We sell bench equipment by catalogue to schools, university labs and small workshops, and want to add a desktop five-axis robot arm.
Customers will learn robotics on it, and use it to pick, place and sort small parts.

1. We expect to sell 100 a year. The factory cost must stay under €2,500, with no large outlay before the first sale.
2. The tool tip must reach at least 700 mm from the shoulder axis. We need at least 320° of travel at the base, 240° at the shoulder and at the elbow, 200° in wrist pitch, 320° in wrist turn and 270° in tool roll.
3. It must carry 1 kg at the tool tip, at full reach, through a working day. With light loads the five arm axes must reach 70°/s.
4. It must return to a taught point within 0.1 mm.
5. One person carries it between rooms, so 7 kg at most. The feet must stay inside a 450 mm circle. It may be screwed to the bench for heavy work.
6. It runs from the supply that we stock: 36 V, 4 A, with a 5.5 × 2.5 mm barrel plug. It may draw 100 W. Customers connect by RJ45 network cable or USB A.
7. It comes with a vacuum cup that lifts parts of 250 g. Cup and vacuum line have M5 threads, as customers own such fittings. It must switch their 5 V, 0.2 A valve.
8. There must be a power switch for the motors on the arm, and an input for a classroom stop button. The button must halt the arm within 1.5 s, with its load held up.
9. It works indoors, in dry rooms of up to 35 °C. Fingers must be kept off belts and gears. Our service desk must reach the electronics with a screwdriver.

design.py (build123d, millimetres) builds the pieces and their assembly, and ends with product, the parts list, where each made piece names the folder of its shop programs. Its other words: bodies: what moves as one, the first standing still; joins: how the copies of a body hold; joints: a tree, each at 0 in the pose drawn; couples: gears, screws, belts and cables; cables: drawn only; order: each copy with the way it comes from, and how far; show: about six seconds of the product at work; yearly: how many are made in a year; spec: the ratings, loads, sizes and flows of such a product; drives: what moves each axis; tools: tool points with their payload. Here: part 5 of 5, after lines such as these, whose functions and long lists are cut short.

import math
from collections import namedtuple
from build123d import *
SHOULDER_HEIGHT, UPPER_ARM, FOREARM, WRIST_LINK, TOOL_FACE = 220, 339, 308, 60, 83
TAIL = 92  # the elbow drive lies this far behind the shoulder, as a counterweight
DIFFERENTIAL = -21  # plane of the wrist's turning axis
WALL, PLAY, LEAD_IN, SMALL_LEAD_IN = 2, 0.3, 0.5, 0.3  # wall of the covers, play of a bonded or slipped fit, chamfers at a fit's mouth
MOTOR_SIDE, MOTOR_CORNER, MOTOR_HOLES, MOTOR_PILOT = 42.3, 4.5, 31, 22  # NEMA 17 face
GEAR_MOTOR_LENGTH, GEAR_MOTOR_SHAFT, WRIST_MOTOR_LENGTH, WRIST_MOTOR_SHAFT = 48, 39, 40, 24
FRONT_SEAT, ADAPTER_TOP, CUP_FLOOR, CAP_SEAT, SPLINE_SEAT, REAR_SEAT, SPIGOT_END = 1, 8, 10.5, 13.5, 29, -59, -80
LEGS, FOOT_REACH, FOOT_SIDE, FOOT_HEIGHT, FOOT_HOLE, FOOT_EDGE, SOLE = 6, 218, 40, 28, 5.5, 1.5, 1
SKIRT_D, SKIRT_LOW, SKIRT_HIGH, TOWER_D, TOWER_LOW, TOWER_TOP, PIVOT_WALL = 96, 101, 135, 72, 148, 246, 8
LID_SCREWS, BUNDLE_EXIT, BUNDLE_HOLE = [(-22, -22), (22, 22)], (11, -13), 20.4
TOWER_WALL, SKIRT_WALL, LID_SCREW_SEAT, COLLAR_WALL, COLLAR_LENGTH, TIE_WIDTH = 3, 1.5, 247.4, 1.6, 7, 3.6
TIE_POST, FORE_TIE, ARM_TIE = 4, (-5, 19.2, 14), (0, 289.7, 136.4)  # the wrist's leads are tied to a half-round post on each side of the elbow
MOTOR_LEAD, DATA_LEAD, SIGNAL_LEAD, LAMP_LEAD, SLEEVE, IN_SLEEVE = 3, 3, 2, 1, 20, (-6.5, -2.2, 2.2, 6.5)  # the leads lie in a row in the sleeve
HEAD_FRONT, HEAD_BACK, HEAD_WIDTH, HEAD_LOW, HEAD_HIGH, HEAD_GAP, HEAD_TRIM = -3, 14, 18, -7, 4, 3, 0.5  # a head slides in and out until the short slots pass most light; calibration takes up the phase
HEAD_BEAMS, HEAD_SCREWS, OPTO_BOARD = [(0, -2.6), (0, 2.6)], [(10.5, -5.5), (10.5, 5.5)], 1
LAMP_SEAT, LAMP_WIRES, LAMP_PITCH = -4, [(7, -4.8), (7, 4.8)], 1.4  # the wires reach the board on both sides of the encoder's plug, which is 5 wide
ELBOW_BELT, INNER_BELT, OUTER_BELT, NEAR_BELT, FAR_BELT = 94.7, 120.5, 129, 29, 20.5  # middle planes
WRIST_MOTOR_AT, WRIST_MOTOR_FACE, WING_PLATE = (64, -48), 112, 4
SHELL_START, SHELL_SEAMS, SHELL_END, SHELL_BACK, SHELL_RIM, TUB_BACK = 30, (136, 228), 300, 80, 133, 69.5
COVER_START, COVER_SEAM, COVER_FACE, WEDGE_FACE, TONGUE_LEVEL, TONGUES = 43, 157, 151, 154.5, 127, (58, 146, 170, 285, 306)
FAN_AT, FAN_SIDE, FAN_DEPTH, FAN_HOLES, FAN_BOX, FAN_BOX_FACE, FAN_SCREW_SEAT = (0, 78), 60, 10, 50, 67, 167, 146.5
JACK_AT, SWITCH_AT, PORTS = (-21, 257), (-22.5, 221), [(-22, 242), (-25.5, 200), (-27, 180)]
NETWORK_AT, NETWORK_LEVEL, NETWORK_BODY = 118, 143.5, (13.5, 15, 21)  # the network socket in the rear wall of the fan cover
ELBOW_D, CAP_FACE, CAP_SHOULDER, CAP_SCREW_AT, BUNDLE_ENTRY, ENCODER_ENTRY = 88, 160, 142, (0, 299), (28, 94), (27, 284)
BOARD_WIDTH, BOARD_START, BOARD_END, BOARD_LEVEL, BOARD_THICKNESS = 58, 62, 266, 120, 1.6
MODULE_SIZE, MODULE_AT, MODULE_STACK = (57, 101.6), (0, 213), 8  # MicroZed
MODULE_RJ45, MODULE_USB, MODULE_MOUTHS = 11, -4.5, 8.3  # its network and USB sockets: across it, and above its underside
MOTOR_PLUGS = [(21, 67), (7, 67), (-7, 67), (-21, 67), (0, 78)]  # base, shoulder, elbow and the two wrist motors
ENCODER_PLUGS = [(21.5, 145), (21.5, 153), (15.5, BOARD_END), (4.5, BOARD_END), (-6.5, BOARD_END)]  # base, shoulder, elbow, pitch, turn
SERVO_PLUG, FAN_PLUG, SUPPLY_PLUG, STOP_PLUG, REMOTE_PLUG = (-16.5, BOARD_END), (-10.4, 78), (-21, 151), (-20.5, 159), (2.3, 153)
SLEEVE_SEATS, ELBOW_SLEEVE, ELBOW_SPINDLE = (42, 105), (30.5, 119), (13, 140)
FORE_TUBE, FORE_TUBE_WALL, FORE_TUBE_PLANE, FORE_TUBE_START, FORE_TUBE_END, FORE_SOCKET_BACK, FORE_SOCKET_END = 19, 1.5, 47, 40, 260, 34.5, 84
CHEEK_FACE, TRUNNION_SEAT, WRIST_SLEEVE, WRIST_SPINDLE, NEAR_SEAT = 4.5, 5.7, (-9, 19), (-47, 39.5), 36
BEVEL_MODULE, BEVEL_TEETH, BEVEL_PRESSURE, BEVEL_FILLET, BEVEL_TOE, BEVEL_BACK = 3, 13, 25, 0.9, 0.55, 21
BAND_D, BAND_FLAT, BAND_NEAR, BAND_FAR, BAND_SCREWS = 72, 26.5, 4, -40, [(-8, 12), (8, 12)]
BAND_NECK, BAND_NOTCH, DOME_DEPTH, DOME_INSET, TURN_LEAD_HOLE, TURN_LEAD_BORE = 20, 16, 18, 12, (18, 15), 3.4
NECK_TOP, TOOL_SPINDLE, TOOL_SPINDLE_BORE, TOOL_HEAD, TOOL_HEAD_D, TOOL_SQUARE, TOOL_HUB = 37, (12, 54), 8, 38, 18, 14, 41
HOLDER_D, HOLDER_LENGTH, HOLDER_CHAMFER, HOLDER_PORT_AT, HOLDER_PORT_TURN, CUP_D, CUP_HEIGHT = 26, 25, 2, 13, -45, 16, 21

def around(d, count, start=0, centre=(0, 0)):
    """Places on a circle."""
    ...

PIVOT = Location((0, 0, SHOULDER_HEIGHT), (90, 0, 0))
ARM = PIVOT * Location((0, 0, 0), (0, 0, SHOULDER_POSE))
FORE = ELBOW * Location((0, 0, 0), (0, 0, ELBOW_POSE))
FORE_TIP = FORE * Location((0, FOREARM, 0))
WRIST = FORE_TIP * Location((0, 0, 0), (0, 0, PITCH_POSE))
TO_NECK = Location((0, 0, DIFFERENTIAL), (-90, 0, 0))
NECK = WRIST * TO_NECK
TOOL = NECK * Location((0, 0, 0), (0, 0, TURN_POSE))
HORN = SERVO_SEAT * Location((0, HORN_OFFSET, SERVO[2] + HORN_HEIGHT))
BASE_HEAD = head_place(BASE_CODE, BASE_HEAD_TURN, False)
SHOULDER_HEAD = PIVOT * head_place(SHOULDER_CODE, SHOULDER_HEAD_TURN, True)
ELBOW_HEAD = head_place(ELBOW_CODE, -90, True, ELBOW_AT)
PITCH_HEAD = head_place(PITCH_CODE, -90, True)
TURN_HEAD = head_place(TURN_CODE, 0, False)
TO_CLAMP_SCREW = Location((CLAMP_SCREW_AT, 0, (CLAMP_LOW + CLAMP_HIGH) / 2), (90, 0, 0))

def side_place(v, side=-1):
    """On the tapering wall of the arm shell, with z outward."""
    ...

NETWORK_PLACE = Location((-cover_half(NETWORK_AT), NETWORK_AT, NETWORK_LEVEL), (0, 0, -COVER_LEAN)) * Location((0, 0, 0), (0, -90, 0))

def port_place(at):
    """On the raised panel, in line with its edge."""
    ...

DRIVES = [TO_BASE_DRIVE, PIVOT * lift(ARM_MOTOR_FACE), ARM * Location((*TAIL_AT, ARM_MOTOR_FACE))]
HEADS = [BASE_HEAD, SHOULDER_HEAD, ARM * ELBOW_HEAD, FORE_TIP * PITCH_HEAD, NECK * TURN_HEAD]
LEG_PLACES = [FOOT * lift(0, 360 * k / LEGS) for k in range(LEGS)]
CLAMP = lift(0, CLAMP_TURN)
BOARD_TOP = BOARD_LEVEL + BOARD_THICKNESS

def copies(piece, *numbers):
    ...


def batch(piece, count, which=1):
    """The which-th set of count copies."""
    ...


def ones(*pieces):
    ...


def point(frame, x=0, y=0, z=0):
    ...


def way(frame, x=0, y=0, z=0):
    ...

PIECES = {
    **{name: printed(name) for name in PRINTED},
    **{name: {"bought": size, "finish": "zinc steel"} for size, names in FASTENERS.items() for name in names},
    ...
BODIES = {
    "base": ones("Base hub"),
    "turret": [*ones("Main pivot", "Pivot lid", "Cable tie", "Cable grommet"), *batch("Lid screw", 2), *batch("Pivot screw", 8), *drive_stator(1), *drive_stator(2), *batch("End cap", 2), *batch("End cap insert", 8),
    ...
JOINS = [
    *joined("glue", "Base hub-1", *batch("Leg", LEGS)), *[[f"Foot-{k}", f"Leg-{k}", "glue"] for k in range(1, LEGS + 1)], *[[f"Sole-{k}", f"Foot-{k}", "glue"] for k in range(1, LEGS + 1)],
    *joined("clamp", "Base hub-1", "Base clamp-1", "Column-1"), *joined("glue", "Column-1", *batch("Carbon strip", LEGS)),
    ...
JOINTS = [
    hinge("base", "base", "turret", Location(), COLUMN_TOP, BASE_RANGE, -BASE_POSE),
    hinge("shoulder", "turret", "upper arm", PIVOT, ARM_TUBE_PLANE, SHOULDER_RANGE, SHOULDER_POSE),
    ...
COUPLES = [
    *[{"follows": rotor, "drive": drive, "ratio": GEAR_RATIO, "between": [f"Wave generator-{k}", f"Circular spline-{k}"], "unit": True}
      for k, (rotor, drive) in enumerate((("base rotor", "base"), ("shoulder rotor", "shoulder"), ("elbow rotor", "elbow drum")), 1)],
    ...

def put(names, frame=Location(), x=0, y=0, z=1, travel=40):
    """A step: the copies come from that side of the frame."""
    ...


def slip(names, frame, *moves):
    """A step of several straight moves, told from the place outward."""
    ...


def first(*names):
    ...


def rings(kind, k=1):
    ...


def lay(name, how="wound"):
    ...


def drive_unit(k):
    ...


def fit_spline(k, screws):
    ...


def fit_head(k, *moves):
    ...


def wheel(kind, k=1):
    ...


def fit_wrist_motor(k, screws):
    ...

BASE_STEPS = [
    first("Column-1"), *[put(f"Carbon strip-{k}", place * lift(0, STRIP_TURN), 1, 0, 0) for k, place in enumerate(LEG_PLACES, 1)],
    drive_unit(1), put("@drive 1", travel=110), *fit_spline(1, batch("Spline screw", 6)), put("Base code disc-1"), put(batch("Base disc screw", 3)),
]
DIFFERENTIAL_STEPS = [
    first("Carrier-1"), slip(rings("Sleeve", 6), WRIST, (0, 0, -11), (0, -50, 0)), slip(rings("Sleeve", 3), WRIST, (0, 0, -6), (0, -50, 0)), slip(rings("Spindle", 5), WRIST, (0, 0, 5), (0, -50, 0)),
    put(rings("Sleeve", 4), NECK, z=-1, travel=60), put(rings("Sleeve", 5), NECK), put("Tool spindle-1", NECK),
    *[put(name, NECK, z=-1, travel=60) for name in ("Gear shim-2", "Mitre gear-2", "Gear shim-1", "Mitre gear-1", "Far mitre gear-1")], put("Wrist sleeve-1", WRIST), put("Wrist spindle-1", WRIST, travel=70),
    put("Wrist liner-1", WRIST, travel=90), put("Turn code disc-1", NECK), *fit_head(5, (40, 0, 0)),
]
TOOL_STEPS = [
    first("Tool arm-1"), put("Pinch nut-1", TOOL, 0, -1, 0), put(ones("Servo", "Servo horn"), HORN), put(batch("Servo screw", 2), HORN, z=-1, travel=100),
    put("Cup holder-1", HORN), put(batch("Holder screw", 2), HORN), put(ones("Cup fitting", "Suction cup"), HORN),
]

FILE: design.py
FOREARM_STEPS = [
    first("Wrist body-1"), slip(rings("Hub", 3), FORE, (0, 0, 9), (0, 60, 0)), slip(rings("Spindle", 4), FORE, (0, 0, -6), (0, 50, 0)), slip("Pitch code disc-1", FORE, (0, 0, 8), (0, 70, 0)),
    {"group": "wrist sleeve pulley", "steps": [first("Wrist sleeve pulley-1"), put(rings("Spindle", 3), FORE)]}, slip("@wrist sleeve pulley", FORE, (0, 0, 6), (0, 60, 0)),
    slip("Wrist spindle pulley-1", FORE, (0, 60, 0)), *fit_head(4, (6.5, 0, 0), (0, 0, 30)),
    {"group": "differential", "steps": DIFFERENTIAL_STEPS}, put("@differential", FORE, z=-1, travel=60), put("Wrist cover-1", FORE, z=-1, travel=60), put(batch("Wrist cover screw", 2), FORE, z=-1),
    put("Forearm tube-1", FORE, 0, -1, 0), put("Elbow hub-1", FORE, 0, -1, 0, 60), put("Jack insert-1", FORE, 1, 0, 0),
    put(rings("Sleeve", 1), FORE, z=-1), put("Elbow sleeve-1", FORE, travel=90), put(rings("Sleeve", 2), FORE),
    put("Small sleeve pulley-1", FORE, z=-1), put(rings("Spindle", 1), FORE, z=-1), put("Elbow code disc-1", FORE, travel=60),
]
ARM_STEPS = [
    first("Arm body-1"), put("Arm tube-1", ARM, 0, 1, 0, 50), put("Board bracket-1", ARM, 0, 1, 0, 170), put("Board bracket-2", ARM, 0, 1, 0, 80), put("Elbow housing-1", ARM, 0, 1, 0, 50),
    put("Elbow pulley-1", ARM, 0, 1, 0, 80), put("Pulley spacer-1", ARM, z=-1), put("Pulley spacer-2", ARM), put(rings("Hub", 1), ARM, z=-1), put(rings("Hub", 2), ARM),
    drive_unit(2), put("@drive 2", ARM, z=-1, travel=110), *fit_spline(2, batch("Shoulder spline screw", 6)),
    put("Drive pulley-1", ARM, travel=70), put(rings("Drum"), ARM, travel=60), put("Drum retainer-1", ARM, travel=60), put(batch("Retainer screw", 4), ARM, travel=60),
    drive_unit(3), put("@drive 3", ARM, travel=90), put(rings("Main", 5), ARM, travel=50),
    put("Drive disc-1", ARM, travel=60), *fit_spline(3, batch("Spline screw", 6, 2)),
    *[slip(f"Idler nut-{k}", ARM, (0, 0, -12), (60 * (-1) ** k, 0, 0)) for k in (1, 2)], *fit_wrist_motor(1, "Short idler screw"), *fit_wrist_motor(2, "Long idler screw"),
    put(wheel("Elbow idler"), ARM, -1, 0, 0), lay("Elbow belt-1"), put(wheel("Elbow roller"), ARM, -1, 0, 0), put(batch("Roller nut", 2), ARM), put(batch("Roller bolt", 2), ARM, z=-1),
    {"group": "forearm", "steps": FOREARM_STEPS}, put("@forearm", ARM, z=-1, travel=70), put("Hub cap-1", ARM), put(batch("Hub cap screw", 3), ARM), *fit_head(3, (8.5, 0, 0), (0, 0, 30)),
    put("Sleeve transfer pulley-1", ARM), put(rings("Spindle", 2), ARM), put("Elbow spindle-1", ARM, travel=130), put("Elbow liner-1", ARM, travel=130),
    put("Spindle transfer pulley-1", ARM), put("Small spindle pulley-1", ARM, z=-1), put(copies("Idler nut", 3, 4), FORE, 1, 0, 0, 22),
    lay("Near forearm belt-1"), put("Idler washer-3", FORE, z=-1), put(wheel("Forearm idler", 1), FORE, 1, 0, 0), put("Short idler screw-3", FORE, z=-1),
    lay("Far forearm belt-1"), {"group": "far idler", "steps": [first("Idler yoke-1"), put(wheel("Forearm idler", 2), FORE, -1, 0, 0)]},
    slip("@far idler", FORE, (3, 0, 0), (0, 0, -30)), put("Yoke screw-1", FORE, z=-1), put("Jack screw-1", FORE, 1, 0, 0),
    *[lay(name) for name in batch("Motor belt", 2)], *[lay(name, "tied") for name in batch("Lead tie", 2)],
    put("Front elbow shell-1", ARM, 1, 0, 0, 60), put("Rear elbow shell-1", ARM, -1, 0, 0, 60), put("Middle shell-1", ARM, z=-1, travel=70), put("Lower shell-1", ARM, z=-1, travel=70),
    put(batch("Shell screw", 6) + batch("Elbow shell screw", 2), ARM, z=-1), put("Cable grommet-2", ARM, z=-1),
    slip("Forearm shell-1", FORE, (0, 0, -12), (0, -30, 0), (0, 0, -60)), put("Root shell-1", FORE, z=-1, travel=70), put(batch("Forearm screw", 4), FORE, z=-1),
    put("Wrist ball-1", FORE, travel=60), put("Dome screw-1", FORE, z=-1, travel=70), put("Forearm lid-1", FORE, travel=16), put(batch("Forearm lid screw", 2), FORE, -1, 0, 0),
    {"group": "controller", "steps": [first("Motor board-1"), put(batch("Spacer", 4), ARM), put(batch("Spacer screw", 4), ARM, z=-1)]}, put("@controller", ARM), put(batch("Board screw", 6), ARM),
    put("Processor module-1", ARM), put(batch("Spacer screw", 4, 2), ARM), put(ones("Network plug", "USB plug"), ARM, 0, -1, 0, 16),
    put("Front shoulder shell-1", ARM, 1, 0, 0, 100), put("Rear shoulder shell-1", ARM, -1, 0, 0, 100), put("Tail shell-1", ARM, 0, -1, 0, 80), put(batch("Tail screw", 6), ARM, z=-1),
    put("Shoulder code disc-1", ARM, z=-1), put(batch("Shoulder disc screw", 4), ARM, z=-1), put("Shoulder cover-1", ARM), put(batch("Shoulder cover screw", 4) + batch("Wing screw", 4), ARM),
    {"group": "fan cover", "steps": [first("Fan cover-1"), put("Network port-1", ARM * NETWORK_PLACE),
                                     put(ones("Fan frame", "Fan rotor"), ARM), put("Fan grille-1", ARM), put(batch("Fan screw", 4), ARM, z=-1)]}, put("@fan cover", ARM),

    {"group": "socket cover", "steps": [first("Socket cover-1"), put("Supply jack-1", ARM), put("Jack nut-1", ARM, z=-1), put([*ones("Vent grille", "Motor switch"), *batch("Panel port", 3)], ARM)]},
    put("@socket cover", ARM), put("Elbow cap-1", ARM, travel=50),
    put("Cap washer-1", ARM), put("Cap screw-1", ARM), put(batch("Cover screw", 5), ARM * side_place(0)),
    {"group": "tool", "steps": TOOL_STEPS}, put("@tool", NECK), put("Pinch washer-1", TOOL, 0, 1, 0, 20), put("Pinch bolt-1", TOOL, 0, 1, 0, 30),
]
ORDER = [
    first("Base hub-1"), *[put(f"{piece}-{k}", place, 1, 0, 0) for piece in ("Leg", "Foot") for k, place in enumerate(LEG_PLACES, 1)], put(batch("Sole", LEGS), z=-1),
    put("Base clamp-1"), {"group": "column", "steps": BASE_STEPS}, put("@column", travel=70),
    put("Clamp nut-1", CLAMP * TO_CLAMP_SCREW), put("Clamp screw-1", CLAMP * TO_CLAMP_SCREW, z=-1),
    put("Main pivot-1", travel=50), put(batch("Pivot screw", 4), travel=140), *fit_head(1, (40, 0, 0)),
    {"group": "arm", "steps": ARM_STEPS}, put("@arm", PIVOT, travel=150), put(batch("Pivot screw", 4, 2), PIVOT, z=-1, travel=100), *fit_head(2, (0, 30, 0), (30, 0, 0)),
    {"group": "lid", "steps": [first("Pivot lid-1"), put("Cable grommet-1", z=-1), lay("Cable tie-1", "tied")]}, put("@lid"), put(batch("Lid screw", 2)), lay("Cable tie-2", "tied"),
]


def run(body, frame, bend, *corners):
    """A stretch of cable along straights, with each corner rounded to that radius."""
    at = [(frame * Location(corner)).position for corner in corners]
    ways = [(b - a).normalized() for a, b in zip(at, at[1:])]
    stops = [(at[0], ways[0])]
    for corner, into, out in zip(at[1:], ways, ways[1:]):
        half = math.radians(into.get_angle(out)) / 2
        reach, crown = bend * math.tan(half), (out - into).normalized() * bend * (1 / math.cos(half) - 1)
        stops += [(corner - into * reach, into), *[(corner + crown, (into + out).normalized())] * (half > 0.4), (corner + out * reach, out)]
    return [[body, [round(v, 2) for v in p], [round(v, 4) for v in heading]] for p, heading in stops + [(at[-1], ways[-1])]]


def lead(d, colours, *stretches, start=None, end=None):
    """The cores of a lead lie round its line, and spread to a row of pins at its start and its end: a row is the step from pin to pin."""
    stops, count = [stop for stretch in stretches for stop in stretch], len(colours)
    core = d / (1 + 1 / math.sin(math.pi / count)) if count > 1 else d
    cores, side = [[] for _ in colours], Plane((0, 0, 0), z_dir=stops[0][2]).x_dir
    for body, at, heading in stops:
        ahead = Vector(heading)
        side = (side - ahead * side.dot(ahead)).normalized()
        for k, (through, (a, b)) in enumerate(zip(cores, around(d - core, count))):
            aside = side * a + ahead.cross(side) * b
            for row, tip in ((start, stops[0][1]), (end, stops[-1][1])):
                if row:
                    aside += (Vector(row) * (k - (count - 1) / 2) - aside) * max(0, 1 - math.dist(at, tip) / SPREAD)
            through.append([body, [round(v, 2) for v in Vector(at) + aside], heading])
    return [{"d": round(core, 1), "finish": f"{colour} rubber", "through": through} for colour, through in zip(colours, cores)]


MOTOR_BEND, SIGNAL_BEND, CORE_BEND, LAMP_BEND, SPREAD = 3.5 * MOTOR_LEAD, 3.5 * SIGNAL_LEAD, 4, 2.6, 14
WINDINGS, PAIR = ("black", "green", "red", "blue"), ("red", "black")
PLUG_TOP, PLUG_MIDDLE, OVER_BOARD, UNDER_BOARD, LANE = BOARD_TOP + 7, BOARD_TOP + 2.5, 141, 106, 33
OPTO_PLUG, WORLD = (6, 0, HEAD_HIGH + OPTO_BOARD + 1.6), Location()
MODULE_EDGE, MOUTH_LEVEL = MODULE_AT[1] - MODULE_SIZE[1] / 2, BOARD_TOP + MODULE_STACK + MODULE_MOUTHS
IN_DOME, PAST_GEAR, TURN_LEAD_LEVEL = BAND_FAR - DOME_DEPTH + 3.6, DIFFERENTIAL - BEVEL_BACK - 1, DIFFERENTIAL - TURN_LEAD_HOLE[1]
POWER_ROW, MOTOR_ROW, SMALL_ROW, END_ROW = (way(ARM, pitch) for pitch in (3.96, 2.5, 2, -2))  # JST VH, XH and PH plugs
REMOTE_PITCH, REMOTE_TOP = 1.5, BOARD_TOP + 5.5  # JST ZH: no other lead fits its socket
PORT_ROW, REMOTE_ROW = way(ARM, y=2), way(ARM, y=REMOTE_PITCH)


def in_turret(bend, *corners):
    return run("turret", WORLD, bend, *corners)


def in_arm(bend, *corners):
    return run("upper arm", ARM, bend, *corners)


def to_plug(at, level=OVER_BOARD):
    return [(*at, level), (*at, PLUG_TOP)]


def to_remote_plug(side, level):
    """The remote stop takes one pair of its pins, the valve the other."""
    return [(REMOTE_PLUG[0], REMOTE_PLUG[1] + side * REMOTE_PITCH, z) for z in (level, REMOTE_TOP)]


def loop(shift=0):
    """From the lid of the turret to the upper arm, with a bight behind the arm that is long enough for the shoulder's whole range."""
    (x, y), (u, v) = BUNDLE_EXIT, BUNDLE_ENTRY
    rise = [*[((x + shift, y, TOWER_TOP + dz), (0, 0, 1)) for dz in (-COLLAR_LENGTH, 0, 6)],
            ((6 + shift, -3, 290), (-0.3, 0.35, 0.9)), ((-18, 12, 315 + shift), (-0.85, 0.35, 0.35)), ((-52, 14, 318 + shift), (-0.9, -0.35, -0.2))]
    fall = [((-37, 104 + shift, 18), (0.15, -0.4, 0.9)), ((0, 94 + shift, 42), (0.95, -0.05, 0.3)),
            *[((u, v + shift, w), (0, 0, 1)) for w in (SHELL_BACK - COLLAR_LENGTH - 1, SHELL_BACK + WALL - COLLAR_LENGTH, SHELL_BACK + 4)]]
    return [[body, point(frame, *p), way(frame, *Vector(heading).normalized())] for body, frame, stops in (("turret", WORLD, rise), ("upper arm", ARM, fall)) for p, heading in stops]


def over_loop(k, bend, plug):
    """Through the sleeve, up beside the board and down to a plug."""
    v = BUNDLE_ENTRY[1] + IN_SLEEVE[k]
    return loop(IN_SLEEVE[k]) + in_arm(bend, (LANE, v, BOARD_LEVEL - 4), (LANE, v, OVER_BOARD), *to_plug(plug))


def under_lid(k, z):
    return (BUNDLE_EXIT[0] + IN_SLEEVE[k], BUNDLE_EXIT[1], z)


def side_by_side(k, *corners):
    """The three leads to the wrist lie in a triangle."""
    du, dv = around(2.4, 3, 90)[k]
    return [(u + du, v + dv, w + dv) for u, v, w in corners]


def from_forearm(k, plug):
    """Out of the forearm tube, through the elbow spindle and under the elbow cap to the board. Its crimped contacts are threaded first, and then clicked into their plug."""
    (u, v), x, y, level = plug, FORE_TIE[0], FORE_TIE[1] - 2.2, ARM_TIE[2] + 1.6
    root = side_by_side(k, (x, FORE_TUBE_START + 10, FORE_TUBE_PLANE), (x, y, FORE_TUBE_PLANE), (x, y, 5.2), (0, 0, 5.2), (0, 0, ELBOW_SPINDLE[0] + 4))
    cap = side_by_side(k, (0, UPPER_ARM, ELBOW_SPINDLE[1] - 4), (0, UPPER_ARM, 148), (0, UPPER_ARM - 20, 148), (0, UPPER_ARM - 33, level), (0, ARM_TIE[1] - 7, level))
    return run("forearm", FORE, SIGNAL_BEND, *root) + in_arm(SIGNAL_BEND, *cap, (u, v + 7, PLUG_MIDDLE), (u, v, PLUG_MIDDLE))


def from_wrist(side, *corners):
    """Round in the dome of the wrist cover, through the wrist spindle and into the forearm tube."""
    u = side * 1.1
    return (run("wrist", WRIST, SIGNAL_BEND, *corners, (u, 0, IN_DOME), (u, 0, WRIST_SPINDLE[0] + 4))
            + run("forearm", FORE_TIP, SIGNAL_BEND, (-u, 0, NEAR_BELT), (-u, 0, FORE_TUBE_PLANE), (-u, -60, FORE_TUBE_PLANE)))


def from_end_cap(drive):
    """Out of the side of a geared motor, round its back and through the end cap."""
    back = -GEAR_MOTOR_LENGTH
    return run("turret", drive, CORE_BEND, (MOTOR_SIDE / 2, 0, back + 8), (26, 0, back + 8), (26, 0, back - 2), (0, 0, back - 2), (0, 0, SPIGOT_END))


def motor_lead(*stretches):
    return lead(MOTOR_LEAD, WINDINGS, *stretches, end=MOTOR_ROW)


def wrist_motor_lead(side, rise, plug):
    u, v, w, level = side * 49.5, WRIST_MOTOR_AT[1] + MOTOR_SIDE / 2, WRIST_MOTOR_FACE - WRIST_MOTOR_LENGTH + 5, UNDER_BOARD + 3.5
    return motor_lead(in_arm(MOTOR_BEND, (u, v, w), (u, -10, w), (u, 14, level), (side * LANE, 55, level), (side * LANE, rise, level), (side * LANE, rise, OVER_BOARD), *to_plug(plug)))


def encoder_lead(k, *stretches):
    return lead(SIGNAL_LEAD, ["black"] * 4, *stretches, start=way(HEADS[k], y=1), end=END_ROW if ENCODER_PLUGS[k][1] == BOARD_END else SMALL_ROW)


def beside(at, half, level):
    return (at[0] + half, at[1], level)


# Rails: 36 V, 4 A from the outside supply at the jack, fused at 5 A, with a suppressor against reversed plugs and driven motors.
#   Step-down converters give 5 V, 1.7 A (processor module, fan, valve) and 7.4 V, 1.5 A (roll servo).
#   A regulator, which the module turns on, gives 3.3 V, 0.2 A (the module's I/O banks, lamps, sensors, converters, the drivers' logic).
# The motor switch is the power stop: it carries 1 mA to a transistor, which cuts the 36 V of all five drivers, and the servo's 7.4 V. A broken lead stops the arm too.
#   The stop latches: the rail stays off until the switch is closed and the module, which measures the rail, arms it again. There are no brakes: without power the arm sinks.
#   Arming takes a pulse of 20 ms; the rail then rises in 7 ms, with 1.5 A.
# The remote stop, a closed contact on the upper port (bridged if there is none), tells the module, which ramps all axes down within 0.3 s: the full load needs 0.27 s from 70 deg/s.
#   A timer on the board blocks the step pulses 0.45 to 1.2 s after the contact opens, whatever the module does; the motors then hold the arm and its load.
# The middle port switches the user's vacuum valve, 5 V, 0.2 A, which neither stop cuts. The lower port is USB; the network has an RJ45 socket in the rear wall.
# Each of the five steppers has a TMC5160 driver under the fan, good for 3 A RMS, and a four-core lead. The module sets the currents: 2 A RMS at most for base and shoulder,
#   1.5 A for the elbow and 0.7 A for the wrist, so that no stall overloads a belt or gear; at rest, only what the load needs.
# The five encoders: two channels of the analogue converters each, by a four-core lead. Roll servo: the module's serial line, by a three-core lead. These leads plug in at both ends.
LEADS = [
    lead(SLEEVE, ["black"], loop()[1:-1]),
    # base, shoulder, elbow and wrist motors
    motor_lead(from_end_cap(DRIVES[0]), in_turret(MOTOR_BEND, (0, 0, 130), (0, 0, 190), under_lid(1, 222), under_lid(1, 233)), over_loop(1, MOTOR_BEND, MOTOR_PLUGS[0])),
    motor_lead(from_end_cap(DRIVES[1]), in_turret(MOTOR_BEND, (0, -38, SHOULDER_HEIGHT), (0, -32, SHOULDER_HEIGHT), under_lid(2, SHOULDER_HEIGHT), under_lid(2, 233)),
               over_loop(2, MOTOR_BEND, MOTOR_PLUGS[1])),
    motor_lead(in_arm(MOTOR_BEND, (-MOTOR_SIDE / 2, -TAIL, 79.5), (-42, -TAIL, 79.5), (-39.4, -72, 79.5), (-39.4, -27, 79.5), (-45, -10, 79.5), (-45, 14, UNDER_BOARD), (-LANE, 45, UNDER_BOARD),
                      (-LANE, 78, UNDER_BOARD), (-LANE, 78, OVER_BOARD), *to_plug(MOTOR_PLUGS[2]))),
    wrist_motor_lead(1, 78, MOTOR_PLUGS[4]), wrist_motor_lead(-1, 86, MOTOR_PLUGS[3]),
    # base, shoulder, elbow, pitch and turn encoders
    encoder_lead(0, run("turret", BASE_HEAD, SIGNAL_BEND, OPTO_PLUG, (17, 0, OPTO_PLUG[2]), (17, 0, 20.7), (-14, 0, 20.7), (-14, 0, 84)), over_loop(0, SIGNAL_BEND, ENCODER_PLUGS[0])),
    encoder_lead(1, run("turret", SHOULDER_HEAD, SIGNAL_BEND, OPTO_PLUG, (13, 0, OPTO_PLUG[2]), (13, 0, 25), (-2, 0, 25), (-11, 0, 36), (-31, 0, 36), (-29, -10, 37.5)), over_loop(3, SIGNAL_BEND, ENCODER_PLUGS[1])),
    encoder_lead(2, in_arm(SIGNAL_BEND, point(ELBOW_HEAD, *OPTO_PLUG), (0, ENCODER_ENTRY[1], 67.4), (*ENCODER_ENTRY, 67.4), (*ENCODER_ENTRY, PLUG_MIDDLE),
                           (ENCODER_PLUGS[2][0], BOARD_END + 7, PLUG_MIDDLE), (*ENCODER_PLUGS[2], PLUG_MIDDLE))),
    encoder_lead(3, run("forearm", FORE_TIP, SIGNAL_BEND, point(PITCH_HEAD, *OPTO_PLUG), (0, -46, 7.65), (0, -46, 45), (0, -60, 45)), from_forearm(2, ENCODER_PLUGS[3])),
    encoder_lead(4, from_wrist(1, point(TO_NECK * TURN_HEAD, *OPTO_PLUG), (38, 46.35, DIFFERENTIAL), (38, 46.35, -32), (30, 40, -39), (TURN_LEAD_HOLE[0], 32, TURN_LEAD_LEVEL),
                              (TURN_LEAD_HOLE[0], 15, TURN_LEAD_LEVEL), (24, 5, TURN_LEAD_LEVEL), (23, 1, PAST_GEAR - 3), (15, 0, IN_DOME)),
                 from_forearm(0, ENCODER_PLUGS[4])),
    # roll servo, fan, supply and stop
    lead(SIGNAL_LEAD, ("black", "red", "white"), run("tool", TOOL, SIGNAL_BEND, (TOOL_FACE, 0, WRIST_LINK), (0, 0, WRIST_LINK), (0, 0, TOOL_HUB)),
         from_wrist(-1, (0, 16, DIFFERENTIAL), (0, 5.5, DIFFERENTIAL), (-23, 5.5, DIFFERENTIAL), (-23, 4, PAST_GEAR), (-15, 1, IN_DOME)), from_forearm(1, SERVO_PLUG), start=way(TOOL, y=2), end=END_ROW),
    lead(SIGNAL_LEAD, PAIR, in_arm(SIGNAL_BEND, (0, FAN_AT[1] + 11, COVER_FACE), (0, FAN_AT[1] + 11, 143.5), *to_plug(FAN_PLUG, 143.5)), start=SMALL_ROW, end=SMALL_ROW),
    lead(MOTOR_LEAD, PAIR, in_arm(MOTOR_BEND, beside(JACK_AT, 3, 143.2), (-7, JACK_AT[1], 143.2), (-7, 232, OVER_BOARD), (-15, 200, OVER_BOARD), (-14, 156, OVER_BOARD), *to_plug(SUPPLY_PLUG)),
         start=way(ARM, y=3), end=POWER_ROW),
    lead(SIGNAL_LEAD, ("white", "black"), in_arm(SIGNAL_BEND, point(port_place(SWITCH_AT), 1.4, 2.5, -14), (-10, 222.5, 140.5), (-10, 190, 145), (STOP_PLUG[0], 170, 145), *to_plug(STOP_PLUG, 145)),
         start=way(ARM, y=5), end=SMALL_ROW),
    # the leads of the panel ports: remote stop and valve to one plug on the board, USB and network to their plugs in the processor module
    lead(SIGNAL_LEAD, ("white", "black"), in_arm(SIGNAL_BEND, beside(PORTS[0], 3.7, 145.5), (-3, PORTS[0][1], 147), (5, 200, 147), (5, 166, 147), *to_remote_plug(-1, 147)), start=PORT_ROW, end=REMOTE_ROW),
    lead(SIGNAL_LEAD, PAIR, in_arm(SIGNAL_BEND, beside(PORTS[1], 3.7, 146.5), (0, PORTS[1][1], 146.5), (0, 168, 146.5), *to_remote_plug(1, 146)), start=PORT_ROW, end=REMOTE_ROW),
    lead(DATA_LEAD, ["black"], in_arm(MOTOR_BEND, (PORTS[2][0], PORTS[2][1] - 7.5, 145), (PORTS[2][0], 129, 141), (MODULE_USB, 129, MOUTH_LEVEL), (MODULE_USB, MODULE_EDGE - 22, MOUTH_LEVEL))),
    lead(DATA_LEAD, ["grey"], in_arm(MOTOR_BEND, point(NETWORK_PLACE, z=-NETWORK_BODY[2]), point(NETWORK_PLACE, z=-NETWORK_BODY[2] - 35),
                                     (MODULE_RJ45, 131, MOUTH_LEVEL), (MODULE_RJ45, MODULE_EDGE - 20, MOUTH_LEVEL))),
    # lamps of the read heads
    *[lead(LAMP_LEAD, PAIR, run(body, frame, LAMP_BEND, (4.2, y, LAMP_SEAT - 0.75), (*hole, LAMP_SEAT - 0.75), (*hole, HEAD_HIGH)), start=way(frame, y=LAMP_PITCH), end=way(frame, y=LAMP_PITCH))
      for body, frame in zip(("turret", "turret", "upper arm", "forearm", "wrist"), HEADS) for (_, y), hole in zip(HEAD_BEAMS, LAMP_WIRES)],
]

product = {
    "name": "Five-axis desktop robot arm",
    "yearly": 100,
    "pieces": PIECES, "bodies": BODIES, "joins": JOINS, "joints": JOINTS, "couples": COUPLES,
    "drives": [
        # Rated as the gear is; the peak is 0.46 N m x 52 at 70 per cent, at a crawl; the speed is for light loads. At the elbow the belt sets both: 162 N on a radius of 39, and twice that for a moment.
        *[{"joint": joint, "by": [f"Gear motor-{k}", f"Gear motor shaft-{k}"], "rated": rated, "peak": peak, "speed": 70}
          for k, (joint, rated, peak) in enumerate((("base", 7, 16.7), ("shoulder", 7, 16.7), ("elbow", 6.3, 12)), 1)],
        # Both motors share each motion, through 13.5 to 1. One side carries half the sum of both: 1.2 N m with the full load,
        # which is the rating of the mitre gears and half that of a forearm belt. The motors' current sets the peak.
        {"joint": "wrist pitch", "by": ["Wrist motor-1", "Wrist motor shaft-1"], "with": "wrist turn", "rated": 2.4, "peak": 3.5, "speed": 70},
        {"joint": "wrist turn", "by": ["Wrist motor-2", "Wrist motor shaft-2"], "with": "wrist pitch", "rated": 2.4, "peak": 3.5, "speed": 70},
        {"joint": "tool roll", "by": ["Servo-1", "Servo horn-1"], "rated": 0.1, "peak": 0.39, "speed": 300},
    ],
    "tools": [{"on": "Suction cup-1", "at": point(HORN, z=HOLDER_LENGTH + CUP_HEIGHT), "payload_kg": 1}],
    "cables": [core for cores in LEADS for core in cores], "order": ORDER,
    "show": [
        {"move": {"shoulder": -45, "elbow": 5, "wrist pitch": -115, "wrist turn": 32}, "seconds": 1.5},
        {"move": {"shoulder": -62, "elbow": 0}, "seconds": 0.7},
        {"move": {"shoulder": -40, "elbow": 45, "base": 90, "tool roll": 140}, "seconds": 1.5},
        {"move": {"shoulder": -62, "elbow": 0, "wrist turn": 70}, "seconds": 0.8},
        {"move": {"base": 0, "shoulder": 0, "elbow": 0, "wrist pitch": 0, "wrist turn": 0, "tool roll": 0}, "seconds": 1.8},
    ],
    "spec": {"grams": 6100, "volts": 36, "watts": 100},
}
